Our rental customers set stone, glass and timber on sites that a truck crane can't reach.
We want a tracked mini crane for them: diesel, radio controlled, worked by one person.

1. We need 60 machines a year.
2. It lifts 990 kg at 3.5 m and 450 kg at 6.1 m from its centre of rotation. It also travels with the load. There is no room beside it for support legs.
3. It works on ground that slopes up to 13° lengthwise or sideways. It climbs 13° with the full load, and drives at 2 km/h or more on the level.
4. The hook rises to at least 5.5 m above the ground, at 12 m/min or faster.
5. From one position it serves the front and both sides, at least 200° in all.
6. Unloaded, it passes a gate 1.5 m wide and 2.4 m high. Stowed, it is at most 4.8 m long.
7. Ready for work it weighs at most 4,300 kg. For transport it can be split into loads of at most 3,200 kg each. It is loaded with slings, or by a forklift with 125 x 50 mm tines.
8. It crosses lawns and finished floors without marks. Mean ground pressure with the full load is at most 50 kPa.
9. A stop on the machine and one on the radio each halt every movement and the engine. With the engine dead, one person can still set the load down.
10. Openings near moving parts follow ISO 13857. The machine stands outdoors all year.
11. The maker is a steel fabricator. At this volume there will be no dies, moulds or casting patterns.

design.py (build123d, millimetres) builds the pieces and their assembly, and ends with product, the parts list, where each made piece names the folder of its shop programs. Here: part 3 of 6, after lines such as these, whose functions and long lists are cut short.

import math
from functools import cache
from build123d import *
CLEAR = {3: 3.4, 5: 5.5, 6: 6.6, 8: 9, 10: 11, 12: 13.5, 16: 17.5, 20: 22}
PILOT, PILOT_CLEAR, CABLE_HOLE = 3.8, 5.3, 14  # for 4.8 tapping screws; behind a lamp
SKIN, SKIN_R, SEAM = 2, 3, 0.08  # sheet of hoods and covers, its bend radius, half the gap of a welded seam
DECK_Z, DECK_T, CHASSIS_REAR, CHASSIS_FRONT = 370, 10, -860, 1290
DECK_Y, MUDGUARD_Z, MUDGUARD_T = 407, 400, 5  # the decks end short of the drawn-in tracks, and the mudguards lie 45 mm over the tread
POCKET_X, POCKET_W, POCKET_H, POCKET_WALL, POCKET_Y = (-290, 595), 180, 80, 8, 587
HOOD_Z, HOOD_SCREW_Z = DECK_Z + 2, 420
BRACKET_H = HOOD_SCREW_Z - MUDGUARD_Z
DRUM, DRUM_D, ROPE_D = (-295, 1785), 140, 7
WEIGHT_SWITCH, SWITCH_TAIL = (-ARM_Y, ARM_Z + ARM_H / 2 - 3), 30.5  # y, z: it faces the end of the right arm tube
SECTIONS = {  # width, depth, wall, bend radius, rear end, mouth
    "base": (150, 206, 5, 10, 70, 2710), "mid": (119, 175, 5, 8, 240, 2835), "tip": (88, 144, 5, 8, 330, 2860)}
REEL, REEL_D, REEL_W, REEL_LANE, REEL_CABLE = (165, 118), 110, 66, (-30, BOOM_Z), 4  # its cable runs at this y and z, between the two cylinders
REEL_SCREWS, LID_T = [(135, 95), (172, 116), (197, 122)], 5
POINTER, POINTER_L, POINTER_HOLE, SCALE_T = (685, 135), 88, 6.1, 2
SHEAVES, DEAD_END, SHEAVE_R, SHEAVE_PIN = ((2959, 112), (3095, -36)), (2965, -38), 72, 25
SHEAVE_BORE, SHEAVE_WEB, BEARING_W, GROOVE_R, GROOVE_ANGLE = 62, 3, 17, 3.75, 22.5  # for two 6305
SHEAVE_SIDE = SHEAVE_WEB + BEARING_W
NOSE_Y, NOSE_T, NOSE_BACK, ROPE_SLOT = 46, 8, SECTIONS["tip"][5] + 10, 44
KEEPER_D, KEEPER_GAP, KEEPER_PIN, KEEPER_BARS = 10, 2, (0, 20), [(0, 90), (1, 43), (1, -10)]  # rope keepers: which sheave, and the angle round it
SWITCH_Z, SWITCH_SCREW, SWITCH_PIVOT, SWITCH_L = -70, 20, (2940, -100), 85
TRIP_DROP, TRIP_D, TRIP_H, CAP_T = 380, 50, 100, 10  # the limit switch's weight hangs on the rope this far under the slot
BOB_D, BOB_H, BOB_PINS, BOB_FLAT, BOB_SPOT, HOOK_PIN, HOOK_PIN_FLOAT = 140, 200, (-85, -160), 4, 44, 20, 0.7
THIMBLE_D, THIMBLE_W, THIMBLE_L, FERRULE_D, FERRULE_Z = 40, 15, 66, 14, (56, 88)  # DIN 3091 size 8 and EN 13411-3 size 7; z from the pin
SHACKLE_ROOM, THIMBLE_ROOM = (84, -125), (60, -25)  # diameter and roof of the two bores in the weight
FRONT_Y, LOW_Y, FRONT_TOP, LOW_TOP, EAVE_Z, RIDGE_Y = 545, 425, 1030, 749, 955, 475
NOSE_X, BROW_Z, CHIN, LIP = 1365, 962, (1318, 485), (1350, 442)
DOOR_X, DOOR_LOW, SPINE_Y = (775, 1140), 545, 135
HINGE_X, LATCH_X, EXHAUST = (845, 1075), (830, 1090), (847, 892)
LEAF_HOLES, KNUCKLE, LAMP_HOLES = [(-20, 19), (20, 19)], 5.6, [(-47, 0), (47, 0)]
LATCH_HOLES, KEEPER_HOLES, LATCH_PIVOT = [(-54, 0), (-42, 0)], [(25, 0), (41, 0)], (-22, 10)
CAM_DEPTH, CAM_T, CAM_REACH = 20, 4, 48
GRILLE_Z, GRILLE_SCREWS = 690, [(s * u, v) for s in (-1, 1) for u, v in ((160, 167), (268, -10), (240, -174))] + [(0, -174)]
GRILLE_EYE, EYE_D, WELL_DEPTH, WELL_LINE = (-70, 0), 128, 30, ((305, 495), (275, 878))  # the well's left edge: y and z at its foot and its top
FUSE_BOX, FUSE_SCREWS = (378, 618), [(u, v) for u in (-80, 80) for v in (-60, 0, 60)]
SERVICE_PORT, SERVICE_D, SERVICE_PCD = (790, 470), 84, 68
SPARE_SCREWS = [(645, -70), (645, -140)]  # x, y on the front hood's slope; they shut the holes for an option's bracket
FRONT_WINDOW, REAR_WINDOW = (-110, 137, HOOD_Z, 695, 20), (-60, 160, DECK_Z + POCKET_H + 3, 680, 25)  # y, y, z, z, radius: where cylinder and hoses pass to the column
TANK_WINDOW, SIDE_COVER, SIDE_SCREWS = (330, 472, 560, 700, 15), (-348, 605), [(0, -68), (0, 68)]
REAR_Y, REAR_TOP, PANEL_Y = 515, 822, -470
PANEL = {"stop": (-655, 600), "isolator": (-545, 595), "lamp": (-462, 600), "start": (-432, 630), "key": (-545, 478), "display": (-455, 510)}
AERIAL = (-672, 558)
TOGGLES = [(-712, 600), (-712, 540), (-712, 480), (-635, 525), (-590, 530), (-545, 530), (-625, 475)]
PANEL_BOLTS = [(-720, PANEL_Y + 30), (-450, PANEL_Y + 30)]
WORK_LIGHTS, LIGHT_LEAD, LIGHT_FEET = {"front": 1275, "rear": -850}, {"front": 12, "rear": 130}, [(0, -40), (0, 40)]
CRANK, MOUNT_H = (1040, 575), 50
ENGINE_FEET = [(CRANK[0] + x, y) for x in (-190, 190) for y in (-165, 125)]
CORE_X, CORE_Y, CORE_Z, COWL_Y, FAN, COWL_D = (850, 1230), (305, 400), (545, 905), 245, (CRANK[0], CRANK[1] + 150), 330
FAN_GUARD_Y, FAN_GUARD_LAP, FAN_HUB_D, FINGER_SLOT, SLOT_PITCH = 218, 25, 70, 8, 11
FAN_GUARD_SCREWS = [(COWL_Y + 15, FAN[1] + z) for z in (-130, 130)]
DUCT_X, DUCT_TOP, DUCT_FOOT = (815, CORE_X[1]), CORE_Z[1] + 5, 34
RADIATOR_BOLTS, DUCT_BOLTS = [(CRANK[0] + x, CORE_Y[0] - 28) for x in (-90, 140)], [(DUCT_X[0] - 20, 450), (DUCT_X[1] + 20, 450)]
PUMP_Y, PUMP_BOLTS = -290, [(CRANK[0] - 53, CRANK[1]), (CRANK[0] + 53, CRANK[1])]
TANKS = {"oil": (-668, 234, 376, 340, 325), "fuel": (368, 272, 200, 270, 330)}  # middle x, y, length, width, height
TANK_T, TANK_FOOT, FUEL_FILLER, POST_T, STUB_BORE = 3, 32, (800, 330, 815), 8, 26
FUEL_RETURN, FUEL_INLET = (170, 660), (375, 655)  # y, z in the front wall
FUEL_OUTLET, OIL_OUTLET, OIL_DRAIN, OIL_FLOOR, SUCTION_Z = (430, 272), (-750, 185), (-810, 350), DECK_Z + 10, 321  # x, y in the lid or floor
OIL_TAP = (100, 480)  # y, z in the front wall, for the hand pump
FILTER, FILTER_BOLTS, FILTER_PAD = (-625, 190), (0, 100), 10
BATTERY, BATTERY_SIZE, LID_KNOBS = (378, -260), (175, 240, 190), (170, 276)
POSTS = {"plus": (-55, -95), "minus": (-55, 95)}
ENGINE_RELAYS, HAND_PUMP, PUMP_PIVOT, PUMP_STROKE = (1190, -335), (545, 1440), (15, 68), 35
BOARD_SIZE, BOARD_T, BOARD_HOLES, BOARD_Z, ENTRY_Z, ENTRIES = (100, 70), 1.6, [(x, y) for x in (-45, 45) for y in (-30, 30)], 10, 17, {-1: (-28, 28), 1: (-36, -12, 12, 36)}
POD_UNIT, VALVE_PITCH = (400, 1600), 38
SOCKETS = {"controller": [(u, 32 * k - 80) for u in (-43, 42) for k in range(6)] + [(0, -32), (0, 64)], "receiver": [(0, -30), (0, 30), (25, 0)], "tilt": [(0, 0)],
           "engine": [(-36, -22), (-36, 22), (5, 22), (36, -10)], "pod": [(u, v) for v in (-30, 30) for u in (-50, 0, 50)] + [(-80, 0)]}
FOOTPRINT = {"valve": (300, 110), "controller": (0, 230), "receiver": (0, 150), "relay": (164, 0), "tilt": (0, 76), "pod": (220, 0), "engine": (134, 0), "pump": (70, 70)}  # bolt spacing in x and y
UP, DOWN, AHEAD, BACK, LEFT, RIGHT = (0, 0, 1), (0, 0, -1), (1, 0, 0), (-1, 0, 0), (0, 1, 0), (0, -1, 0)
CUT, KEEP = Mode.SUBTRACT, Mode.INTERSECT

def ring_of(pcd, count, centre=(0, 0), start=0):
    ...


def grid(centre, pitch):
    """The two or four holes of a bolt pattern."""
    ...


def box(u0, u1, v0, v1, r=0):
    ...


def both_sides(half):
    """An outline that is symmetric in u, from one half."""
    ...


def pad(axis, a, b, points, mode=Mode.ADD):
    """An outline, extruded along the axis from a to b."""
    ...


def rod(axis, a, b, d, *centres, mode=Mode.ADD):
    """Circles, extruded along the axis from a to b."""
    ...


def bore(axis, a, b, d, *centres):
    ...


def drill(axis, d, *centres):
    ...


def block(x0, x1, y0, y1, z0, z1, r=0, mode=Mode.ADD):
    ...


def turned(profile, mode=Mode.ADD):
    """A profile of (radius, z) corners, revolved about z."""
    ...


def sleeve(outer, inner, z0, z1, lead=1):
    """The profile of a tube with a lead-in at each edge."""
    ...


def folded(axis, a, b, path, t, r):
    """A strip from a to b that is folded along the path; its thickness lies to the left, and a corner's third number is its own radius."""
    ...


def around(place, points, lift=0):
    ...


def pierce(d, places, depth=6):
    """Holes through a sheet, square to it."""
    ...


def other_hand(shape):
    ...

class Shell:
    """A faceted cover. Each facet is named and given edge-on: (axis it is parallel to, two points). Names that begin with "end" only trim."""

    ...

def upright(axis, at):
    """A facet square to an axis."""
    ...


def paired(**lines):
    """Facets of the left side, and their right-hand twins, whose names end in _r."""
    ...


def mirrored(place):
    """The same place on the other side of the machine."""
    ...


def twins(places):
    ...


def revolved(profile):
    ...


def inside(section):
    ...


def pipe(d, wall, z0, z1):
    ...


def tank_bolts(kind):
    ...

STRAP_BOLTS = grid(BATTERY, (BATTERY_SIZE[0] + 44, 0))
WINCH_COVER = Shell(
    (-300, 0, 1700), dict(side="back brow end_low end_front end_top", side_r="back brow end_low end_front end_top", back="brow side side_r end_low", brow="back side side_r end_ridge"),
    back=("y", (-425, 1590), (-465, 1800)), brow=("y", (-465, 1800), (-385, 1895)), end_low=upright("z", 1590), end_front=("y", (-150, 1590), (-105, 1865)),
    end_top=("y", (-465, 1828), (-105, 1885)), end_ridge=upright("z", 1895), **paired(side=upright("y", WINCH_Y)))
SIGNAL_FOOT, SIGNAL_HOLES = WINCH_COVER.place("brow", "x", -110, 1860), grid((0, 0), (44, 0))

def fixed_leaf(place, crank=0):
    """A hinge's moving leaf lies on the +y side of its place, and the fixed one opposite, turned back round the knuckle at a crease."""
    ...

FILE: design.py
def make_angle_pointer():
    """A pendulum, which points along x."""
    with BuildPart() as part:
        pad("z", 0, 3, [(-10, -9, 6), (12, -9, 6), (20, -4, 6), (55, -4, 6), (68, -13, 4), (POINTER_L + 3, 0, 1), (68, 13, 4), (55, 4, 6), (20, 4, 6), (12, 9, 6), (-10, 9, 6)])
        drill("z", POINTER_HOLE)
    return part.part


def make_shoulder_screw():
    with BuildPart() as part:
        turned([(0, -7), (2.5, -7), (2.5, 0), (3, 0), (3, 4), (5, 4), (5, 8.5), (0, 8.5)])
        hexagon(3, 6, 8.5, CUT)
    return part.part


def make_nose_back():
    with BuildPart() as part:
        pad("x", SECTIONS["tip"][5], NOSE_BACK, box(-NOSE_Y - NOSE_T - 6, NOSE_Y + NOSE_T + 6, -98, 152, 8))
        drill("x", 12, REEL_LANE)
        drill("x", 5, *grid((0, SWITCH_Z), (2 * SWITCH_SCREW, 0)))
    return part.part


NOSE_HEEL, NOSE_TIP = (NOSE_BACK, -95), ((3222, -155), (3250, -48))


def make_nose_cheek():
    with BuildPart() as part:
        pad("y", 0, NOSE_T, [NOSE_HEEL, (*NOSE_TIP[0], 6), (*NOSE_TIP[1], 6), (2968, 238, 88), (NOSE_BACK, 150)])
        drill("y", SHEAVE_PIN, *SHEAVES, DEAD_END)
        drill("y", KEEPER_D + 0.2, keeper_place(*KEEPER_PIN))
    return part.part


def make_sheave_boss():
    return pipe(2 * SHEAVE_PIN, SHEAVE_PIN / 2, 0, NOSE_T)


def keeper_place(sheave, angle):
    """A keeper stands so close to the rim that the rope can't pass between them."""
    return ring_of(2 * (SHEAVE_RIM + KEEPER_GAP) + KEEPER_D, 1, SHEAVES[sheave], angle)[0]


def make_keeper_bar():
    """Welded between the cheeks"""
    with BuildPart() as part:
        rod("y", -NOSE_Y, NOSE_Y, KEEPER_D)
    return part.part


KEEPER_GRIP = 2 * (NOSE_Y + NOSE_T) + 1.2  # to its cross hole


def make_keeper_pin():
    """It is drawn out to take a sheave out."""
    with BuildPart() as part:
        turned([(0, -KEEPER_GRIP - 5), (KEEPER_D / 2 - 1, -KEEPER_GRIP - 5), (KEEPER_D / 2, -KEEPER_GRIP - 3), (KEEPER_D / 2, 0), (9, 0), (9, 3), (8, 4), (0, 4)])
        drill("x", 3.2, (0, -KEEPER_GRIP))
    return part.part


def make_spring_cotter():
    with BuildPart() as part:
        with BuildLine() as path:
            FilletPolyline((-22, 0), (27, 0), (27, 11), (13, 11), (7, 3), (0, 7.4), (-7, 3), (-18, 7), radius=3)
        with BuildSketch(Plane((-22, 0, 0), z_dir=AHEAD)) as wire:
            Circle(1)
        sweep(wire.sketch, path.line)
    return part.part


def make_nose_tip():
    with BuildPart() as part:
        block(4, math.dist(*NOSE_TIP) - 4, -NOSE_Y, NOSE_Y, 0, 6)
    return part.part


def make_nose_floor():
    """The rope hangs clear in its slot at every luff, with at least 9 degrees of swing to each side."""
    with BuildPart() as part:
        block(115, math.dist(NOSE_HEEL, NOSE_TIP[0]) - 10, -NOSE_Y, NOSE_Y, 0, 6)
        block(127, 335, -ROPE_SLOT / 2, ROPE_SLOT / 2, 0, 6, 15, CUT)
    return part.part


SHEAVE_SEAT, SHEAVE_RIM, SHEAVE_ROOT = (SHEAVE_BORE - 0.03) / 2, SHEAVE_R + 10, SHEAVE_R - ROPE_D / 2  # the seats are N7
GROOVE_APEX = SHEAVE_ROOT + GROOVE_R - GROOVE_R / math.sin(math.radians(GROOVE_ANGLE))
SHEAVE_HALF = [(27, SHEAVE_WEB), (SHEAVE_SEAT, SHEAVE_WEB), (SHEAVE_SEAT, SHEAVE_SIDE - 0.5), (SHEAVE_SEAT + 0.5, SHEAVE_SIDE), (SHEAVE_RIM - 1, SHEAVE_SIDE), (SHEAVE_RIM, SHEAVE_SIDE - 1),
               (SHEAVE_RIM, (SHEAVE_RIM - GROOVE_APEX) * math.tan(math.radians(GROOVE_ANGLE)))]


def make_sheave():
    """Two bearings sit against the shoulder in its bore, and the spacers keep them there."""
    return revolved([*SHEAVE_HALF, (GROOVE_APEX, 0, GROOVE_R), *[(r, -z) for r, z in reversed(SHEAVE_HALF)]])


# ==== Hook

BOB = [(11, 0), (BOB_D / 2 - 4, 0), (BOB_D / 2, -4), (BOB_D / 2, 4 - BOB_H), (BOB_D / 2 - 4, -BOB_H), (SHACKLE_ROOM[0] / 2, -BOB_H), (SHACKLE_ROOM[0] / 2, SHACKLE_ROOM[1]),
       (THIMBLE_ROOM[0] / 2, SHACKLE_ROOM[1]), (THIMBLE_ROOM[0] / 2, THIMBLE_ROOM[1]), (11, THIMBLE_ROOM[1])]


def make_hook_weight():
    with BuildPart() as part:
        turned(BOB)
        drill("y", HOOK_PIN, *[(0, z) for z in BOB_PINS])
        for s in (-1, 1):
            bore("y", s * (BOB_D / 2 - BOB_FLAT), s * BOB_D, BOB_SPOT, *[(0, z) for z in BOB_PINS])
    return part.part


def make_hook_cap():
    """A buffer, which lifts the limit switch's weight."""
    return pipe(2 * BOB[1][0], BOB[1][0] - BOB[0][0], 0, CAP_T)


def make_rope_thimble():
    """The rope's end as it is sold: an eye round a solid thimble, shut by a pressed ferrule. The rope is reeved from here, plain end first"""
    def teardrop(r, tip, nose):
        lean = math.asin((r - nose) / tip)
        heel = r * math.tan(math.pi / 4 + lean / 2)
        return both_sides([(heel, -r, r - 0.1), (nose / math.cos(lean), tip)])

    with BuildPart() as part:
        pad("y", -THIMBLE_W / 2, THIMBLE_W / 2, teardrop(THIMBLE_D / 2 + 4, THIMBLE_L - THIMBLE_D / 2, 4))
        pad("y", -ROPE_D / 2, ROPE_D / 2, teardrop(THIMBLE_D / 2 + ROPE_D, FERRULE_Z[0], ROPE_D - 2))  # the rope in its groove
        rod("z", *FERRULE_Z, FERRULE_D)
        drill("y", HOOK_PIN + 0.4)
    return part.part


def make_shackle():
    with BuildPart() as part:
        with BuildLine(Plane.YZ) as path:
            Line((-28, -18), (-28, -85))
            ThreePointArc((-28, -85), (0, -113), (28, -85))
            Line((28, -85), (28, -18))
        with BuildSketch(Plane.XY.offset(-18)) as bar:
            with Locations((0, -28)):
                Circle(8)
        sweep(bar.sketch, path.line)
        for s in (-1, 1):
            rod("y", s * 19, s * 35, 44)
        drill("y", HOOK_PIN + 0.4)
    return part.part


def make_hook():
    """Hangs by its swivel eye, whose crown bears at the origin."""
    with BuildPart() as part:
        add(Solid.make_torus(34, 9, Plane.XZ.shift_origin((0, 0, -25))))
        turned([(0, -54), (20, -54, 4), (26, -72, 4), (22, -92, 4), (13, -96), (13, -120), (0, -120)])
        pad("x", -11, 11, [(-13, -110), (13, -110), (20, -130, 20), (58, -165, 45), (58, -240, 55), (-52, -240, 52), (-58, -165, 6), (-42, -162, 6), (-34, -214, 30), (28, -214, 30), (28, -170, 28), (-16, -136, 10)])
        pad("x", -8, 8, [(-12, -122), (-12, -130), (-46, -168), (-50, -164)])  # safety latch
    return part.part


# ==== Front hood

TAPER_X = (490, 690)
FRONT_HOOD = Shell(
    (800, 0, 500),
    dict(back="low low_side low_side_r end_low", low="back ~slope low_side low_side_r", slope="~low top taper taper_r side side_r eave eave_r",
         top="slope brow eave eave_r corner corner_r", brow="top nose corner corner_r", nose="brow ~lip corner corner_r", lip="~nose sill corner corner_r", sill="lip end_low corner corner_r",
         low_side="back low ~taper end_low", taper="~low_side side slope eave end_pocket", side="taper corner eave slope end_low", eave="side top slope taper corner", corner="side eave brow end_front end_low"),
    back=("y", (225, HOOD_Z), (265, LOW_TOP)), low=upright("z", LOW_TOP), slope=("y", (TAPER_X[0], LOW_TOP), (750, FRONT_TOP)), top=upright("z", FRONT_TOP),
    brow=("y", (1310, FRONT_TOP), (NOSE_X, BROW_Z)), nose=("y", (NOSE_X, BROW_Z), CHIN), lip=("y", CHIN, LIP), sill=upright("x", LIP[0]),
    end_low=upright("z", HOOD_Z), end_front=upright("x", NOSE_X + 5), end_pocket=upright("z", DECK_Z + POCKET_H + 3),
    **paired(low_side=upright("y", LOW_Y), taper=("z", (TAPER_X[0], LOW_Y), (TAPER_X[1], FRONT_Y)), side=upright("y", FRONT_Y), eave=("x", (FRONT_Y, EAVE_Z), (RIDGE_Y, FRONT_TOP)),
             corner=("z", (1240, FRONT_Y), (NOSE_X, 420))))
FRONT_FIXINGS = twins([FRONT_HOOD.place("side", "y", x, HOOD_SCREW_Z) for x in (740, 1190)]) + [FRONT_HOOD.place("sill", "x", y, DECK_Z + BRACKET_H) for y in (-150, 150)]
DOOR_HINGES = [FRONT_HOOD.place("side", "y", x, DOOR_LOW) for x in HINGE_X]
DOOR_LATCHES = [FRONT_HOOD.place("top", "z", x, SPINE_Y, 90) for x in LATCH_X]
FRONT_LAMP = FRONT_HOOD.place("corner", "x", 487, 885, 52)
FUSE_PLACE = mirrored(FRONT_HOOD.place("low_side", "y", *FUSE_BOX))
SERVICE_PLACE, SERVICE_SCREWS = mirrored(FRONT_HOOD.place("side", "y", *SERVICE_PORT)), ring_of(SERVICE_PCD, 4, start=45)
SPARE_PLACES = [FRONT_HOOD.place("slope", "z", *centre) for centre in SPARE_SCREWS]

GRILLE_WELL = Shell(
    (CHIN[0], 0, GRILLE_Z), floor=("y", (NOSE_X - WELL_DEPTH, BROW_Z), (CHIN[0] - WELL_DEPTH, CHIN[1])), sill=upright("z", WELL_LINE[0][1]), roof=upright("z", WELL_LINE[1][1]),
    end_nose=("y", (NOSE_X - SKIN - 0.25, BROW_Z), (CHIN[0] - SKIN - 0.25, CHIN[1])), **paired(jamb=("x", *WELL_LINE)))
GRILLE_PLACE = GRILLE_WELL.place("floor", "x", 0, GRILLE_Z) * Pos(0, 0, -SKIN) * Rot(0, 180, 0)


def open_below(y0, y1, low, top, r):
    return box(y0, y1, low - 2 * r, top, r)


def make_front_hood_roof():
    with BuildPart() as part:
        FRONT_HOOD.fold("back-low-slope-top")
        block(DOOR_X[0] - 1.5, 1400, SPINE_Y - 1.5, 600, FRONT_TOP - 20, 1100, mode=CUT)
        block(DOOR_X[0] - 1.5, 1400, 1.5 - SPINE_Y, -600, FRONT_TOP - 20, 1100, mode=CUT)
        block(DOOR_X[1] + 1.5, 1400, -600, 600, FRONT_TOP - 20, 1100, mode=CUT)
        FRONT_HOOD.window("back", "x", open_below(*FRONT_WINDOW))
        block(BATTERY[0] - 95, BATTERY[0] + 95, BATTERY[1] - 125, BATTERY[1] + 125, LOW_TOP - 5, LOW_TOP, 8, CUT)
        bore("z", LOW_TOP - 5, LOW_TOP, 8.7, *grid(BATTERY, LID_KNOBS))  # for clinch nuts
        pierce(PILOT, [p for latch in twins(DOOR_LATCHES) for p in around(latch, LATCH_HOLES)] + SPARE_PLACES)
    return part.part


def make_battery_lid():
    with BuildPart() as part:
        block(-104, 104, -153, 153, 0, SKIN, 10)
        drill("z", CLEAR[6], *grid((0, 0), LID_KNOBS))
    return part.part


def make_door_ledge():
    """Lies under the roof's edge, and an engine door shuts on it"""
    with BuildPart() as part:
        block(DOOR_X[0] + 5, DOOR_X[1] - 5, -15, 15, -SKIN, 0, 3)
    return part.part


def make_front_hood_nose():
    with BuildPart() as part:
        FRONT_HOOD.fold("top-brow-nose-lip-sill")
        block(0, DOOR_X[1] + 1.5 + 2 * SEAM, -600, 600, 0, 1100, mode=CUT)
        FRONT_HOOD.window("nose", "x", both_sides([(y - SKIN, z + s * SKIN, 3) for (y, z), s in zip(WELL_LINE, (1, -1))]))
        pierce(CLEAR[8], FRONT_FIXINGS + around(FRONT_HOOD.place("top", "z", WORK_LIGHTS["front"], 0), LIGHT_FEET))
        bore("z", FRONT_TOP - 5, FRONT_TOP, CABLE_HOLE, (WORK_LIGHTS["front"] - LIGHT_LEAD["front"], 0))
    return part.part


def make_grille_well():
    """The grille lies in it. Behind the grille's round eye it has 8 mm slots, which keep fingers from the engine (ISO 13857)"""
    y, r = GRILLE_EYE[0], EYE_D / 2
    slots = [box(y + u - 4, y + u + 4, GRILLE_Z - r, GRILLE_Z + r, 3.5) for u in range(-60, 61, 12)]
    with BuildPart() as part:
        GRILLE_WELL.fold("sill-floor-roof floor-jamb floor-jamb_r")
        GRILLE_WELL.window("floor", "x", box(2, 172, GRILLE_Z - 70, GRILLE_Z + 70, 8), *slots)
        pierce(PILOT, around(GRILLE_PLACE, GRILLE_SCREWS))
    return part.part


def make_grille():
    with BuildPart() as part:
        pad("z", 0, 1.5, both_sides([(297, -187, 6), (268, 181, 6)]))
        drill("z", EYE_D, GRILLE_EYE)
        drill("z", 9, *[(u + 14 * k + 7 * (row % 2) - row * row * 0.9, 12 * row) for u in (32, 112) for k in range(4) for row in range(-5, 6)])
        drill("z", PILOT_CLEAR, *GRILLE_SCREWS)
    return part.part


def front_hood_side():
    with BuildPart() as part:
        FRONT_HOOD.fold("low_side-taper-side-corner side-eave")
        block(DOOR_X[0] - 1.5, DOOR_X[1] + 1.5, 0, 600, DOOR_LOW - 1.5, 1100, mode=CUT)
        FRONT_HOOD.window("corner", "y", [(x - 2, z) for x, z in ((NOSE_X, 1100), (NOSE_X, BROW_Z), CHIN, LIP, (LIP[0], 300), (1400, 300), (1400, 1100))])
        FRONT_HOOD.window("taper", "y", *[[(x + 45, 585, 3), (x + 54, 585, 3), (x + 9, 650, 3), (x, 650, 3)] for x in range(525, 620, 22)])
        pierce(CLEAR[8], FRONT_FIXINGS)
        pierce(PILOT, [p for hinge in DOOR_HINGES for p in around(fixed_leaf(hinge), LEAF_HOLES)] + around(FRONT_LAMP, LAMP_HOLES))
        pierce(CABLE_HOLE, [FRONT_LAMP])
    return part.part


def make_left_hood_side():
    with BuildPart() as part:
        add(front_hood_side())
        FRONT_HOOD.window("low_side", "y", box(*TANK_WINDOW))
    return part.part


def make_right_hood_side():
    with BuildPart() as part:
        add(other_hand(front_hood_side()))
        pierce(PILOT, around(FUSE_PLACE, FUSE_SCREWS) + around(SERVICE_PLACE, SERVICE_SCREWS))
        pierce(60, [FUSE_PLACE])
        pierce(SERVICE_PCD - 18, [SERVICE_PLACE])
    return part.part


def make_service_cover():
    """Over the hole for a mains inlet, which a diesel crane doesn't need."""
    with BuildPart() as part:
        rod("z", 0, SKIN, SERVICE_D)
        drill("z", PILOT_CLEAR, *SERVICE_SCREWS)
    return part.part


def engine_door():
    """Five bands of slots let the cooling air through."""
    rows = range(-7, 8)
    slots = [box(x - 17 + 7 * max(abs(k) - 4, 0), x + 17 + 7 * max(abs(k) - 4, 0), 735 + 16 * k - 5.5, 735 + 16 * k + 5.5) for x in range(835, 1100, 56) for k in rows]
    with BuildPart() as part:
        folded("x", *DOOR_X, [(FRONT_Y, DOOR_LOW + 1.5), (FRONT_Y, EAVE_Z), (RIDGE_Y, FRONT_TOP), (SPINE_Y + 1.5, FRONT_TOP)], SKIN, SKIN_R)
        FRONT_HOOD.window("side", "y", *slots)
        pierce(PILOT, [p for hinge in DOOR_HINGES for p in around(hinge, LEAF_HOLES)] + [p for latch in DOOR_LATCHES for p in around(latch, KEEPER_HOLES)])
    return part.part


def make_left_engine_door():
    return engine_door()


def make_right_engine_door():
    with BuildPart() as part:
        add(other_hand(engine_door()))
        drill("y", 56, EXHAUST)
    return part.part


def make_exhaust_cowl():
    x, z = EXHAUST
    with BuildPart() as part:
        folded("y", -FRONT_Y - 75, -FRONT_Y, [(x + 40, z - 32), (x + 40, z + 38), (x - 40, z + 38), (x - 40, z - 32)], SKIN, SKIN_R)
        pad("x", x - 50, x + 50, [(-FRONT_Y - 35, z - 32), (-FRONT_Y - 75, z + 20), (-FRONT_Y - 75, z - 32)], CUT)
    return part.part


# ==== Rear hood and ground panel

REAR_HOOD = Shell(
    (-600, 0, 500), front=("y", (-225, HOOD_Z), (-285, 755)), slope=("y", (-285, 755), (-690, REAR_TOP)), top=upright("z", REAR_TOP), brow=("y", (-885, REAR_TOP), (-970, 760)),
    back=("y", (-970, 760), (-905, HOOD_Z)), end_low=upright("z", HOOD_Z),
    **paired(side=upright("y", REAR_Y), shoulder=("x", (REAR_Y, 700), (400, REAR_TOP)), corner=("z", (-770, REAR_Y), (-960, 400))))
REAR_FIXINGS = twins([REAR_HOOD.place("corner", "y", -840, HOOD_SCREW_Z), REAR_HOOD.place("side", "y", -585, HOOD_SCREW_Z)])
REAR_LAMP = REAR_HOOD.place("corner", "y", -905, 672, 100)
COVER_PLACE = REAR_HOOD.place("side", "y", *SIDE_COVER)
POCKET_CLEAR = POCKET_X[0] - POCKET_W / 2 - 3, DECK_Z + POCKET_H + 3


def make_rear_hood_roof():
    with BuildPart() as part:
        REAR_HOOD.fold("front-slope-top-brow-back")
        REAR_HOOD.window("front", "x", box(-600, 600, 300, POCKET_CLEAR[1]), open_below(*REAR_WINDOW))
        x, y = FILTER
        REAR_HOOD.window("slope", "z", box(x - 50, x + 50, y - 65, y + 65, 48))  # the oil is filled and dipped, and its filter changed, through here
        pierce(CLEAR[8], around(REAR_HOOD.place("top", "z", WORK_LIGHTS["rear"], 0), LIGHT_FEET))
        bore("z", REAR_TOP - 5, REAR_TOP, CABLE_HOLE, (WORK_LIGHTS["rear"] + LIGHT_LEAD["rear"], 0))
    return part.part


def rear_hood_side(panel):
    with BuildPart() as part:
        REAR_HOOD.fold("corner-side-shoulder")
        REAR_HOOD.window("side", "y", box(POCKET_CLEAR[0], 0, 300, POCKET_CLEAR[1]))
        if panel:
            REAR_HOOD.window("side", "y", [(-752, 442, 15), (-412, 442, 15), (-412, 660, 15), (-735, 660, 15)])
        pierce(CLEAR[8], REAR_FIXINGS)
        REAR_HOOD.window("side", "y", box(SIDE_COVER[0] - 38, SIDE_COVER[0] + 38, SIDE_COVER[1] - 55, SIDE_COVER[1] + 55, 12))
        pierce(PILOT, around(REAR_LAMP, LAMP_HOLES) + around(COVER_PLACE, SIDE_SCREWS))
        pierce(CABLE_HOLE, [REAR_LAMP])
    return part.part


def make_left_rear_side():
    return rear_hood_side(False)


def make_right_rear_side():
    return other_hand(rear_hood_side(True))


def make_side_cover():
    """Over a hand hole to the hoses."""
    with BuildPart() as part:
        block(-50, 50, -82, 82, 0, SKIN, 6)
        drill("z", PILOT_CLEAR, *SIDE_SCREWS)
    return part.part


def window_top(shell, facet, window):
    return shell.place(facet, "x", (window[0] + window[1]) / 2, window[3])


def edge_trim(shell, facet, window):
    """A rubber channel on the three edges of a window that is open below"""
    y0, y1, low, top, r = window
    half, deep = (y1 - y0) / 2, (top - low - 3) / Plane(window_top(shell, facet, window)).y_dir.Z
    rim = lambda by: both_sides([(half + by, -deep), (half + by, by, r + by)])
    with BuildPart() as trim:
        pad("z", -SKIN - 1.5, 1.5, rim(8))
        pad("z", -SKIN, 0, rim(8), CUT)
        pad("z", -SKIN, 0, rim(0))
        pad("z", -SKIN - 1.5, 1.5, rim(-1.5), CUT)
    return trim.part


def make_front_edge_trim():
    return edge_trim(FRONT_HOOD, "back", FRONT_WINDOW)


def make_rear_edge_trim():
    return edge_trim(REAR_HOOD, "front", REAR_WINDOW)


DISPLAY_SCREWS = grid(PANEL["display"], (0, 104))


def make_ground_panel():
    with BuildPart() as part:
        folded("x", -762, -400, [(PANEL_Y + 48, MUDGUARD_Z), (PANEL_Y, MUDGUARD_Z), (PANEL_Y, 676), (6 - REAR_Y, 676)][::-1], SKIN, SKIN_R)
        drill("y", 22.5, *[PANEL[name] for name in ("stop", "isolator", "lamp", "start", "key")])
        drill("y", 12.5, *TOGGLES, AERIAL)
        drill("y", 16, PANEL["display"])
        drill("y", PILOT, *DISPLAY_SCREWS)
        drill("z", CLEAR[8], *PANEL_BOLTS)
    return part.part


# ==== Tanks and battery strap


def tank_walls(kind):
    x, y, long, wide, high = TANKS[kind]
    return x - long / 2, x + long / 2, y - wide / 2, y + wide / 2, DECK_Z + TANK_T, DECK_Z + high


def make_oil_tank_saddle():
    """Top, front end and foot in one strip."""
    x0, x1, y0, y1, foot, top = tank_walls("oil")
    with BuildPart() as part:
        folded("y", y0, y1, [(x1 + TANK_FOOT, foot), (x1, foot), (x1, top), (x0 - 4, top)], TANK_T, 4)
        drill("z", CLEAR[8], *tank_bolts("oil"))
        drill("z", 62, FILTER)
        bore("x", x1 - 5, x1, 10, OIL_TAP)
    return part.part


def make_oil_tank_end():
    x0, _, y0, y1, foot, top = tank_walls("oil")
    with BuildPart() as part:
        folded("y", y0, y1, [(x0, top - TANK_T), (x0, foot), (x0 - TANK_FOOT, foot)], TANK_T, 4)
        drill("z", CLEAR[8], *tank_bolts("oil"))
    return part.part


def make_oil_tank_tub():
    """Floor and right side."""
    x0, x1, y0, y1, _, top = tank_walls("oil")
    x0, x1, top = x0 + TANK_T, x1 - TANK_T, top - TANK_T
    with BuildPart() as part:
        folded("x", x0, x1, [(y0 + 4, top), (y0 + 4, OIL_FLOOR), (y1, OIL_FLOOR)], TANK_T, 4)
        pad("y", y0, y1, [(x0, 0), (x1, 0), (x1, top, 4), (x0, top)], KEEP)
        drill("z", 36, OIL_OUTLET)
        drill("z", 16, OIL_DRAIN)
    return part.part


def make_oil_tank_side():
    """A plate of its own, as a second flange of that depth would meet the brake's ram."""
    x0, x1, _, y1, _, top = tank_walls("oil")
    x0, x1, low, top = x0 + TANK_T, x1 - TANK_T, OIL_FLOOR + TANK_T, top - TANK_T
    with BuildPart() as part:
        pad("y", y1 - 4 - TANK_T, y1 - 4, [(x0, low), (x1, low), (x1, top, 4), (x0, top)])
    return part.part


def make_filter_pad():
    """Takes the filter's screws, so that no thread passes into the tank."""
    with BuildPart() as part:
        block(-42, 42, -64, 64, 0, FILTER_PAD, 20)
        drill("z", 62)
        drill("z", 6, *grid((0, 0), FILTER_BOLTS))
    return part.part


def make_filler_post():
    """Holds the fuel filler behind the left engine door."""
    x, y, z = FUEL_FILLER
    with BuildPart() as part:
        folded("x", x - 35, x + 35, [(y + 60, DECK_Z), (y + 60, z), (y - 38, z)], POST_T, 12)
        drill("z", STUB_BORE, (x, y))
    return part.part


def make_fuel_tank_floor():
    x0, x1, y0, y1, foot, _ = tank_walls("fuel")
    with BuildPart() as part:
        block(x0 - TANK_FOOT, x1 + TANK_FOOT, y0, y1, DECK_Z, foot, 8)
        drill("z", CLEAR[8], *tank_bolts("fuel"))
    return part.part


def make_fuel_tank_shell():
    """Back and sides."""
    x0, x1, y0, y1, foot, top = tank_walls("fuel")
    x0, x1, top = x0 + 4, x1 - TANK_T, top - TANK_T
    with BuildPart() as part:
        folded("z", foot, top, [(x1, y1 - 4), (x0, y1 - 4), (x0, y0 + 4), (x1, y0 + 4)], TANK_T, 4)
        pad("y", y0, y1, [(x0, 0), (x1, 0), (x1, top, 4), (x0, top)], KEEP)
    return part.part


def make_fuel_tank_lid():
    """Top and front."""
    x0, x1, y0, y1, foot, top = tank_walls("fuel")
    with BuildPart() as part:
        folded("y", y0, y1, [(x1, foot), (x1, top), (x0, top)], TANK_T, 4)
        bore("x", x1 - 5, x1, STUB_BORE, FUEL_INLET)
        bore("x", x1 - 5, x1, 7, FUEL_RETURN)
        drill("z", 9, FUEL_OUTLET)
    return part.part


def duct_sheet(path, bolt):
    with BuildPart() as part:
        folded("y", CORE_Y[1], FRONT_Y - 5, path, SKIN, SKIN_R)
        block(DUCT_X[0] - 50, DUCT_X[1] + 50, FRONT_Y - 50, FRONT_Y, MUDGUARD_Z, MUDGUARD_Z + 12, mode=CUT)
        drill("z", CLEAR[8], bolt)
    return part.part


def make_air_duct():
    """With its wall, it leads the radiator's air to the left door and down through deck and mudguard, so that none of it comes back to the fan"""
    x, foot = DUCT_X[1] + SKIN, MUDGUARD_Z + SKIN
    return duct_sheet([(x + DUCT_FOOT, foot), (x, foot), (x, DUCT_TOP + SKIN), (DUCT_X[0] - 2 * SKIN, DUCT_TOP + SKIN)], DUCT_BOLTS[1])


def make_duct_wall():
    x, foot = DUCT_X[0] - SKIN, MUDGUARD_Z + SKIN
    return duct_sheet([(x, DUCT_TOP), (x, foot), (x - DUCT_FOOT, foot)], DUCT_BOLTS[0])


FAN_GUARD = Shell(
    (FAN[0] + 100, COWL_Y, FAN[1]), face=upright("y", FAN_GUARD_Y), side=upright("x", CORE_X[1] + SKIN), roof=upright("z", CORE_Z[1] + SKIN + 0.5), sill=upright("z", CORE_Z[0] - SKIN - 0.5),
    end_middle=upright("x", FAN[0] + 0.5), end_cowl=upright("y", COWL_Y + FAN_GUARD_LAP))


def make_fan_guard():
    """One of two halves that are screwed over the cowl on the engine's side. The slots are 8 mm wide and 27 mm from the blades (ISO 13857)"""
    x, z = FAN
    rows = [z + SLOT_PITCH * k for k in range(-15, 16)]
    slots = [box(x + a, x + b, v - FINGER_SLOT / 2, v + FINGER_SLOT / 2, 3.5) for v in rows for a, b in ((50 if abs(v - z) < 50 else 10, 92), (98, 180))]
    with BuildPart() as part:
        FAN_GUARD.fold("roof-face-sill face-side", gap=0.6)
        FAN_GUARD.window("face", "y", *slots)
        drill("y", FAN_HUB_D + 12, FAN)
        drill("x", CLEAR[6], *FAN_GUARD_SCREWS)
    return part.part


STRAP_W, STRAP_T, STRAP_R, STRAP_FOOT, STRAP_HALF = 40, 3, 4, 34, BATTERY_SIZE[0] / 2 + 3.3


def make_battery_strap():
    (x, y), top, foot = BATTERY, DECK_Z + BATTERY_SIZE[2] + STRAP_T, DECK_Z + STRAP_T
    half = [(STRAP_HALF + STRAP_FOOT, foot), (STRAP_HALF, foot), (STRAP_HALF, top)]
    with BuildPart() as part:
        folded("y", y - STRAP_W / 2, y + STRAP_W / 2, [(x + u, z) for u, z in both_sides(half)], STRAP_T, STRAP_R)
        drill("z", CLEAR[8], *STRAP_BOLTS)
    return part.part


def make_battery_stop():
    with BuildPart() as part:
        pad("y", 0, 6, [(-60, 0), (60, 0), (60, 20, 5), (-60, 20, 5)])
    return part.part


def make_relay_board():
    """Both stop channels must be closed before it passes power to any valve bank, or lets the engine run"""
    with BuildPart() as part:
        block(-BOARD_SIZE[0] / 2, BOARD_SIZE[0] / 2, -BOARD_SIZE[1] / 2, BOARD_SIZE[1] / 2, 0, BOARD_T)
        drill("z", 3.2, *BOARD_HOLES)
    return part.part


# ==== Bought units, by their outsides


def make_engine():
    x, z = CRANK
    foot = DECK_Z + MOUNT_H
    with BuildPart() as part:
        pad("y", -195, 160, [(x - 95, foot - 15, 20), (x + 95, foot - 15, 20), (x + 125, z - 40, 20), (x + 115, z + 70, 20), (x + 80, z + 130, 20), (x + 80, z + 280, 8), (x - 80, z + 280, 8), (x - 80, z + 130, 20), (x - 115, z + 70, 20), (x - 125, z - 40, 20)])
        pad("y", -170, 130, box(x - 55, x + 55, z + 270, z + 335, 22))  # rocker cover
        rod("y", PUMP_Y, -195, 320, CRANK)  # flywheel housing
        rod("y", 160, 200, 120, CRANK)
        rod("y", 160, 270, FAN_HUB_D, FAN)  # water pump, and a fan that blows outward
        pad("y", 170, 200, [(x - 68, z - 68, 66), (x + 52, z - 68, 60), (x + 215, z + 215, 50), (x - 68, z + 215, 60)])  # belt guard
        add([Pos(FAN[0], 262, FAN[1]) * Rot(0, 60 * k, 0) * Pos(0, 0, 90) * Rot(0, 0, 25) * Solid.make_box(64, 4, 130, Plane((-32, -2, -65))) for k in range(6)])
        rod("y", 30, 190, 115, (x + 130, z + 165))  # alternator
        rod("y", -195, -20, 85, (x + 150, z + 20))  # starter
        rod("x", x - 190, x - 100, 80, (60, z + 20))  # oil filter
        rod("y", -140, 150, 125, (x + 112, z + 330))  # air cleaner
        rod("y", -240, 110, 50, (x - 100, z + 225))  # manifold, silencer and tail pipe
        rod("y", -440, -230, 150, (x - 150, z + 275))
        rod("y", 5 - FRONT_Y, -430, 40, EXHAUST)
        for fx, fy in ENGINE_FEET:
            block(fx + math.copysign(25, fx - x), x, fy - 28, fy + 28, foot, foot + 10, 8)
        bore("z", foot, foot + 10, CLEAR[10], *ENGINE_FEET)
        bore("y", PUMP_Y, PUMP_Y + 30, 82.6, CRANK)  # SAE A pilot
        bore("y", PUMP_Y, PUMP_Y + 24, 10, *PUMP_BOLTS)
    return part.part


def make_engine_mount():
    with BuildPart() as part:
        turned([(0, -DECK_T), (5, -DECK_T), (5, 0), (30, 0), (30, 4), (25, 25), (30, MOUNT_H - 4), (30, MOUNT_H), (0, MOUNT_H)])
        bore("z", MOUNT_H - 18, MOUNT_H, 10)
    return part.part


def make_gear_pump():
    x, z = CRANK
    with BuildPart() as part:
        rod("y", PUMP_Y, PUMP_Y + 6, 82.5, CRANK)
        pad("y", PUMP_Y - 12, PUMP_Y, [(x - 95, z, 14), (x, z - 58, 48), (x + 95, z, 14), (x, z + 58, 48)])
        pad("y", PUMP_Y - 175, PUMP_Y - 12, box(x - 40, x + 40, z - 65, z + 42, 22))
        drill("y", CLEAR[10], *PUMP_BOLTS)
    return part.part


def make_radiator():
    """Oil cooler and radiator lie one behind the other, in the stream of the cowled fan. The pedestal has the oil ports, and is open outward and downward."""
    (x0, x1), (y0, y1), (z0, z1) = CORE_X, CORE_Y, CORE_Z
    with BuildPart() as part:
        block(x0, x1, y0 - 45, y0, DECK_Z, DECK_Z + 5)
        block(x0, x1, y0, y1, DECK_Z, z1 + 50)
        block(x0 + 5, x1 - 5, y0 + 10, y1, DECK_Z, z0 - 40, mode=CUT)
        block(DUCT_X[0], x0, y1 - 4, y1, DECK_Z, DUCT_TOP)  # baffle
        block(x0, x1, COWL_Y, y0, z0, z1)
        bore("y", COWL_Y, y0, COWL_D, FAN)
        rod("z", z1 + 50, z1 + 72, 50, (FAN[0], (y0 + y1) / 2))
        for z in range(z0, z1, 30):
            block(x0 + 10, x1 - 10, y1 - 4, y1, z + 6, z + 24, mode=CUT)
        bore("z", DECK_Z, DECK_Z + 5, CLEAR[10], *RADIATOR_BOLTS)
        for x, s in ((x0, 1), (x1, -1)):
            bore("x", x, x + s * 14, 6, *FAN_GUARD_SCREWS)
    return part.part


def make_battery():
    long, wide, high = BATTERY_SIZE
    with BuildPart() as part:
        pad("y", -wide / 2, wide / 2, [(-long / 2, 0), (long / 2, 0), (long / 2, high, 6), (-long / 2, high, 6)])
        rod("z", high, high + 18, 18, *POSTS.values())
    return part.part


def make_battery_fuse():
    """Its clamp goes on the plus post, and the cable on the stud above the fuse."""
    with BuildPart() as part:
        block(-15, 46, -14, 14, 2, 16, 6)
        block(20, 44, -11, 11, 16, 28, 3)
        rod("z", 28, 38, 14, (32, 0))
        drill("z", 18)
    return part.part


def make_filler():
    return revolved([(22, 0), (30, 0), (30, 85), (40, 85), (40, 105, 6), (0, 105), (0, 85), (22, 85)])


def make_filler_stub():
    return revolved([(STUB_BORE / 2, 0), (21, 0), (21, 5), (16, 5), (16, 20), (STUB_BORE / 2, 20)])


def make_tank_socket():
    """The suction elbow hangs under the oil tank's floor; its tail points along x."""
    z = SUCTION_Z - OIL_FLOOR
    with BuildPart() as part:
        rod("z", z - 24, 0, 48)
        rod("x", 0, 60, 34, (0, z))
        bore("z", z - 18, 0, 36)
        bore("x", 0, 60, 29, (0, z))
    return part.part


def make_drain_plug():
    with BuildPart() as part:
        rod("z", 0, 14, 30)
        hexagon(24, 14, 22)
    return part.part


def make_fuel_pickup():
    """Its dip tube ends 10 mm over the tank's floor."""
    with BuildPart() as part:
        turned([(0, 13 - TANKS["fuel"][4]), (4, 13 - TANKS["fuel"][4]), (4, 0), (15, 0), (15, 6), (8, 6), (8, 24), (0, 24)])
        rod("x", 0, 25, 8, (0, 15))
        bore("z", -TANKS["fuel"][4], 18, 6)
        bore("x", 0, 25, 5, (0, 15))
    return part.part


def make_fuel_tap():
    return revolved([(2.5, 0), (15, 0), (15, 10), (7, 10), (7, 20), (2.5, 20)])


def make_oil_tap():
    return revolved([(4, 0), (15, 0), (15, 10), (7, 10), (7, 20), (4, 20)])


def make_return_filter():
    with BuildPart() as part:
        turned([(0, -170), (30, -170), (30, 0), (38, 0), (38, 55, 8), (16, 55), (16, 62), (24, 62), (24, 85, 6), (0, 85)])
        block(-14, 14, -62, 62, 0, 8, 12)
        drill("z", CLEAR[6], *grid((0, 0), FILTER_BOLTS))
    return part.part


def valve_block(pitch, bolt, sections, wide, high):
    """Proportional sections side by side, each with two coils, on a foot."""
    long = VALVE_PITCH * sections
    with BuildPart() as part:
        block(-pitch[0] / 2 - 12, pitch[0] / 2 + 12, -max(pitch[1] / 2 + 12, 20), max(pitch[1] / 2 + 12, 20), 0, 8, 6)
        block(-long / 2, long / 2, -wide / 2, wide / 2, 0, high, 4)
        rod("y", -wide / 2 - 45, wide / 2 + 45, 32, *[(VALVE_PITCH * (k + 0.5) - long / 2, high / 2 + 8) for k in range(sections)])
        drill("z", CLEAR[bolt], *grid((0, 0), pitch))
    return part.part


def make_chassis_valves():
    return valve_block(FOOTPRINT["valve"], 8, 7, 90, 110)


def make_crane_valves():
    return valve_block(FOOTPRINT["pod"], 6, 5, 70, 90)


def make_levelling_valves():
    return valve_block((130, 0), 8, 2, 70, 52)


def make_hand_pump():
    """Lowers the load when the engine or the electrics have failed. It stands on z = 0, and y is down"""
    (y, z), half = PUMP_PIVOT, FOOTPRINT["pump"][0] / 2 + 12
    with BuildPart() as part:
        block(-half, half, -half, half, 0, 8, 8)
        block(-22, 22, -40, 40, 0, 50, 6)
        for s in (-1, 1):
            pad("x", s * 11.2, s * 19, [(y - 16, 50), (y + 16, 50), (y + 11, z + 11, 9), (y - 11, z + 11, 9)])
        rod("x", -19, 19, 10, PUMP_PIVOT)
        drill("z", CLEAR[6], *grid((0, 0), FOOTPRINT["pump"]))
    return part.part


def make_pump_lever():
    """It draws out to 480 mm through the pod's open door, and is drawn pushed in"""
    y, z = PUMP_PIVOT
    with BuildPart() as part:
        rod("x", -11, 11, 28, PUMP_PIVOT)
        rod("z", z, z + 90, 21, (0, y))
        rod("z", z + 90, z + 185, 27, (0, y))  # grip
        drill("x", 10.06, PUMP_PIVOT)
    return part.part


def sealed_unit(kind, long, wide, high):
    """A potted housing with two mounting ears and keyed M12 sockets."""
    pitch = FOOTPRINT[kind]
    with BuildPart() as part:
        block(-pitch[0] / 2 - 12, pitch[0] / 2 + 12, -pitch[1] / 2 - 12, pitch[1] / 2 + 12, 0, 5, 8)
        block(-long / 2, long / 2, -wide / 2, wide / 2, 0, high, 8)
        rod("z", high, high + 12, 15, *SOCKETS[kind])
        drill("z", CLEAR[6], *grid((0, 0), pitch))
    return part.part


def make_safety_controller():
    return sealed_unit("controller", 130, 205, 45)


def make_radio_receiver():
    return sealed_unit("receiver", 90, 125, 55)


def make_inclinometer():
    return sealed_unit("tilt", 50, 54, 30)


def make_turret_module():
    return sealed_unit("pod", 195, 120, 45)


def make_engine_relays():
    return sealed_unit("engine", 110, 90, 50)


LID_SCREWS = grid((0, 0), (124, 84))


def make_relay_box():
    with BuildPart() as part:
        block(-94, 94, -12, 12, 0, 4, 8)
        block(-70, 70, -50, 50, 0, 45, 8)
        pad("z", 3, 45, both_sides([(54, -47), (54, -36), (67, -36), (67, 36), (54, 36), (54, 47)]), CUT)
        rod("z", 3, BOARD_Z, 7, *BOARD_HOLES)
        bore("z", 3, BOARD_Z, 3, *BOARD_HOLES)
        bore("z", 33, 45, 3, *LID_SCREWS)
        for s, row in ENTRIES.items():
            bore("y", 0, s * 50, 12, *[(x, ENTRY_Z) for x in row])  # membrane cable entries
        drill("z", CLEAR[6], *grid((0, 0), FOOTPRINT["relay"]))
    return part.part


def make_relay_box_lid():
    with BuildPart() as part:
        block(-70, 70, -50, 50, 0, 3, 8)
        drill("z", CLEAR[3], *LID_SCREWS)
    return part.part


def make_boom_sensor():
    """A spring cable reel with slip rings, length encoder and inclinometer. Its cable is the lead to the hook limit switch"""
    wall = -inside("base")
    with BuildPart() as part:
        rod("y", wall, wall + REEL_W, REEL_D, REEL)
        bore("y", wall, wall + 15, 6, *REEL_SCREWS)
    return part.part


def make_switch_bracket():
    """Carries the pin that the limit switch swings on"""
    x, z = SWITCH_PIVOT
    with BuildPart() as part:
        pad("x", NOSE_BACK, NOSE_BACK + 6, box(-30, 30, SWITCH_Z - 14, SWITCH_Z + 14, 3))
        drill("x", CLEAR[5], *grid((0, SWITCH_Z), (2 * SWITCH_SCREW, 0)))
        pad("y", -4, 4, [(NOSE_BACK, SWITCH_Z - 4), (x - 7, SWITCH_Z - 4, 6), (x - 7, z - 7, 6), (x + 7, z - 7, 6), (x + 7, SWITCH_Z + 10, 12), (NOSE_BACK, SWITCH_Z + 10)])
        rod("y", -12, 12, 6, SWITCH_PIVOT)
    return part.part


def make_limit_switch():
    """It swings into line with its cord, so that at any luff the weight pulls 14 to 20 N along the plunger, and holds it closed against a 7 N spring.
    When the weight is lifted, or its cord breaks, it opens, and hoisting, telescoping out and luffing down stop"""
    with BuildPart() as part:
        block(-13, 13, -13, 13, -64, -16, 3)
        for s in (-1, 1):
            pad("y", s * 4.2, s * 11, [(-8, -16), (8, -16), (8, 8, 7), (-8, 8, 7)])
        drill("y", 6.06)
        rod("z", 5 - SWITCH_L, -64, 6)
        rod("y", -2, 2, 16, (0, -SWITCH_L))
        drill("y", 8, (0, -SWITCH_L))
    return part.part


def make_trip_weight():
    """The rope runs freely through it. It is drawn at one depth under the head, which its cord changes with the luff from 220 to 420 mm"""
    return revolved(sleeve(TRIP_D, ROPE_D + 3, -TRIP_H, 0, 3))


def make_cable_gland():
    with BuildPart() as part:
        turned([(0, -8), (6, -8), (6, 0), (7, 0), (7, 3.5), (8.4, 3.5), (8.4, 22, 4), (0, 22)])
        hexagon(15, 0, 3.5)
        drill("z", REEL_CABLE)
    return part.part


def make_proximity_switch():
    return revolved([(0, -SWITCH_TAIL), (6, -SWITCH_TAIL), (6, 50 - SWITCH_TAIL), (0, 50 - SWITCH_TAIL)])


def make_grommet():
    r = CABLE_HOLE / 2
    return revolved([(3.2, 1.5), (r + 1.5, 1.5), (r + 1.5, 0), (r, 0), (r, -SKIN), (r + 0.5, -SKIN), (r - 1, -SKIN - 3), (3.2, -SKIN - 3)])


def make_marker_lamp():
    with BuildPart() as part:
        block(-57, 57, -17, 17, 0, 4, 16)
        block(-40, 40, -14, 14, 4, 16, 13)
        fillet(part.edges().group_by(Axis.Z)[-1], 6)
        drill("z", PILOT_CLEAR, *LAMP_HOLES)
    return part.part


def make_work_light():
    with BuildPart() as part:
        rod("z", 0, 14, 28, *LIGHT_FEET)
        pad("x", -24, 24, box(-80, 80, 12, 56, 12))
        bore("x", 20, 24, 20, *[(24 * k - 60, 34) for k in range(6)])
        bore("z", 0, 18, 8, *LIGHT_FEET)
    return part.part


def make_signal_tower():
    """Its foot lies on the sloping back of the winch cover."""
    slope = Vector(UP).get_angle(WINCH_COVER.planes["brow"][1])
    with BuildPart() as part:
        with Locations(Rot(-slope, 0, 0)):
            Cylinder(11, 90, align=(Align.CENTER, Align.CENTER, Align.MIN))
            with Locations((0, 0, 85), (0, 0, 135), (0, 0, 185), (0, 0, 235)):
                Cylinder(22, 46, align=(Align.CENTER, Align.CENTER, Align.MIN))
            Cylinder(10, 270, align=(Align.CENTER, Align.CENTER, Align.MIN))
        block(-40, 40, -40, 40, -30, 0, mode=CUT)
        block(-30, 30, -20, 20, 0, 4, 6)
        drill("z", PILOT_CLEAR, *SIGNAL_HOLES)
    return part.part


def hinge_leaf(fixed):
    """The leaf lies on the +y side of its knuckles; the fixed one carries the pin."""
    with BuildPart() as part:
        block(-30, 30, 6, 30, 0, 4, 1.5)
        for a, b in ((-28, -10.2), (10.2, 28)) if fixed else ((-10, 10),):
            block(a, b, 0, 7, 0, 4)
            rod("x", a, b, 11, (0, KNUCKLE))
        if fixed:
            rod("x", -28, 28, 6, (0, KNUCKLE))
        else:
            drill("x", 6.06, (0, KNUCKLE))
        drill("z", PILOT_CLEAR, *LEAF_HOLES)
    return part.part


def make_latch_base():
    x, z = LATCH_PIVOT
    with BuildPart() as part:
        block(-62, -12, -12, 12, 0, 3, 5)
        for s in (-1, 1):
            pad("y", s * 8.2, s * 11, [(x - 8, 3), (x + 8, 3), (x + 5, z + 5, 4), (x - 5, z + 5, 4)])
        rod("y", -11, 11, 4, LATCH_PIVOT)
        drill("z", PILOT_CLEAR, *LATCH_HOLES)
    return part.part


def make_latch_lever():
    """Its window drops over the keeper's post, and a spring past centre keeps it down."""
    x, z = LATCH_PIVOT
    with BuildPart() as part:
        rod("y", -8, 8, 10, LATCH_PIVOT)
        pad("y", -8, 8, [(x, z - 2.5), (46, z - 2.5), (58, z + 4), (56, z + 7), (44, z + 2), (x, z + 4)])
        pad("y", -8, 8, box(16, 19, 3, z))  # rests on the keeper
        block(3, 14.3, -4.5, 4.5, 0, 20, mode=CUT)
        drill("y", 4.06, LATCH_PIVOT)
    return part.part


def make_latch_keeper():
    """Its tail is the finger lip that the door is pulled open by."""
    with BuildPart() as part:
        block(6, 73, -10, 10, 0, 3, 3)
        block(8, 14, -4, 4, 3, 13, 1)
        folded("y", -10, 10, [(70, 3), (70, 24), (88, 24)][::-1], 3, 2)
        drill("z", PILOT_CLEAR, *KEEPER_HOLES)
    return part.part

def make_fuse_box():
    with BuildPart() as part:
        block(-90, 90, -95, 95, 0, 4, 10)
        block(-70, 70, -88, 88, 4, 30, 10)
        block(-60, 60, -60, 70, 30, 38, 8)
        drill("z", PILOT_CLEAR, *FUSE_SCREWS)
    return part.part


def make_display():
    with BuildPart() as part:
        block(-26, 26, -62, 62, 0, 4, 6)
        block(-26, 26, -44, 44, 4, 18, 4)
        block(-19, 19, -10, 36, 17, 18, mode=CUT)
        drill("z", PILOT_CLEAR, *grid((0, 0), (0, 104)))
    return part.part


def panel_part(thread, depth, head):
    """A control that goes through the panel from the front; the head is a profile from the collar to the axis."""
    return revolved([(0, -depth), (thread / 2 - 1, -depth), (thread / 2 - 1, -14), (thread / 2, -14), (thread / 2, 0), *head])


def make_stop_button():
    return panel_part(22, 47, [(15, 0), (15, 11), (10, 11), (10, 20), (20, 20), (20, 34, 6), (0, 39)])


def make_panel_lamp():
    return panel_part(22, 40, [(15, 0), (15, 6), (12, 6), (12, 14, 5), (0, 16)])


def make_start_button():
    return panel_part(22, 40, [(15, 0), (15, 9), (12, 9), (12, 11, 1.5), (0, 11)])


def make_key_switch():
    with BuildPart() as part:
        add(panel_part(22, 45, [(22, 0), (20, 10), (0, 10)]))
        block(-1.5, 1.5, -12, 12, 10, 36)
    return part.part


def make_isolator():
    with BuildPart() as part:
        add(panel_part(22, 45, [(15, 0), (15, 5), (0, 5)]))
        block(-34, 34, -34, 34, 0, 12, 8)
        block(-7, 7, -28, 28, 12, 36, 5)
    return part.part


def make_toggle_switch():
    return panel_part(12, 32, [(9, 0), (9, 4), (5, 8), (2, 10), (3, 28, 1.5), (0, 28)])


def make_aerial():
    return panel_part(12, 20, [(15, 0), (15, 12, 6), (0, 14)])


def make_handle_housing():
    with BuildPart() as part:
        add(panel_part(22, CAM_DEPTH - 0.2, [(15, 0), (15, 5), (0, 5)]))
        block(-20, 88, -17, 17, 0, 6, 8)
        drill("z", 14.1)
    return part.part


def make_door_handle():
    with BuildPart() as part:
        block(-12, 78, -10, 10, 6.1, 13, 6)
        rod("z", -CAM_DEPTH, 7, 14)
        block(-4, 4, -4, 4, 0.2 - CAM_DEPTH - CAM_T, -CAM_DEPTH)
        bore("z", -CAM_DEPTH - CAM_T, 12 - CAM_DEPTH, 6)
    return part.part


def make_handle_cam():
    with BuildPart() as part:
        block(-CAM_REACH, 10, -10, 10, -CAM_DEPTH - CAM_T, -CAM_DEPTH, 6)
        block(-4.05, 4.05, -4.05, 4.05, -30, 0, mode=CUT)
    return part.part


def make_lid_knob():
    with BuildPart() as part:
        turned([(0, -10), (3, -10), (3, 0), (7, 0), (7, 8), (11, 10), (11, 19, 3), (0, 19)])
        bore("z", 9, 19, 5, *ring_of(25, 6))
    return part.part


def make_clinch_nut():
    return revolved([(3, -0.9), (4.35, -0.9), (4.35, 0), (5.5, 0), (5.5, 4), (3, 4)])


def hexagon(across_flats, z0, z1, mode=Mode.ADD):
    pad("z", z0, z1, ring_of(across_flats / math.cos(math.pi / 6), 6), mode)


def nut(thread, across_flats, high):
    with BuildPart() as part:
        hexagon(across_flats, 0, high)
        drill("z", thread)
    return part.part


def make_eye_bolt():
    with BuildPart() as part:
        turned([(0, -36), (12, -36), (12, 0), (24.5, 0), (24.5, 8), (16, 20), (0, 20)])
        add(Solid.make_torus(35, 10, Plane.XZ.shift_origin((0, 0, 46))))
    return part.part


def plain_ring(inner, outer, z0, z1):
    return pipe(outer, (outer - inner) / 2, z0, z1)


HEADS = {"ISO4017": {6: (10, 4), 8: (13, 5.3), 10: (16, 6.4), 12: (18, 7.5), 16: (24, 10), 20: (30, 12.5)}, "ISO4762": {5: (8.5, 5), 12: (18, 12), 16: (24, 16)},
         "ISO7380": {6: (10.5, 3.3), 8: (14, 4.4), 10: (17.5, 5.5)}, "ISO7045": {3: (5.6, 2.4)}, "ISO10642": {10: (22.4, 6.2)}, "TAPPING": {4.8: (9.1, 4)}, "DIN6921": {8: (13, 8.1), 16: (21, 14.4)}}
BOLT_FLANGES = {8: (18, 1.2), 16: (35, 2.4)}


def screw(standard, d, long):
    wide, high = HEADS[standard][d]
    with BuildPart() as part:
        turned([(0, -long), (d / 2 - 0.6, -long), (d / 2, 0.6 - long), (d / 2, 0), (0, 0)])
        if standard in ("ISO4017", "DIN6921"):
            hexagon(wide, 0, high)
        elif standard == "ISO10642":
            turned([(0, -high), (d / 2, -high), (wide / 2, 0), (0, 0)])
            hexagon(0.6 * d, -0.6 * high, 0, CUT)
        else:
            turned([(0, 0), (wide / 2, 0), (wide / 2, high, high * (0.1 if standard == "ISO4762" else 0.8)), (0, high)])
            hexagon(0.6 * d, high / 2, high, CUT)
        if standard == "DIN6921":
            flange, edge = BOLT_FLANGES[d]
            turned([(0, 0), (flange / 2, 0), (flange / 2, edge), (wide / 2 - 0.5, 2 * edge), (0, 2 * edge)])
    return part.part




def about(point, turn):
    return Pos(*point) * turn * Pos(*(-v for v in point))


def at(frame, *point):
    return list((frame * Pos(*point)).position)


def toward(frame, way):
    return list((frame * Pos(*way)).position - frame.position)


def aim(start, stop, pin_axis):
    """The frame of a cylinder between two pins."""
    run = Vector(stop) - Vector(start)
    return Location(Plane(start, run, run.cross(Vector(pin_axis)))), run.length
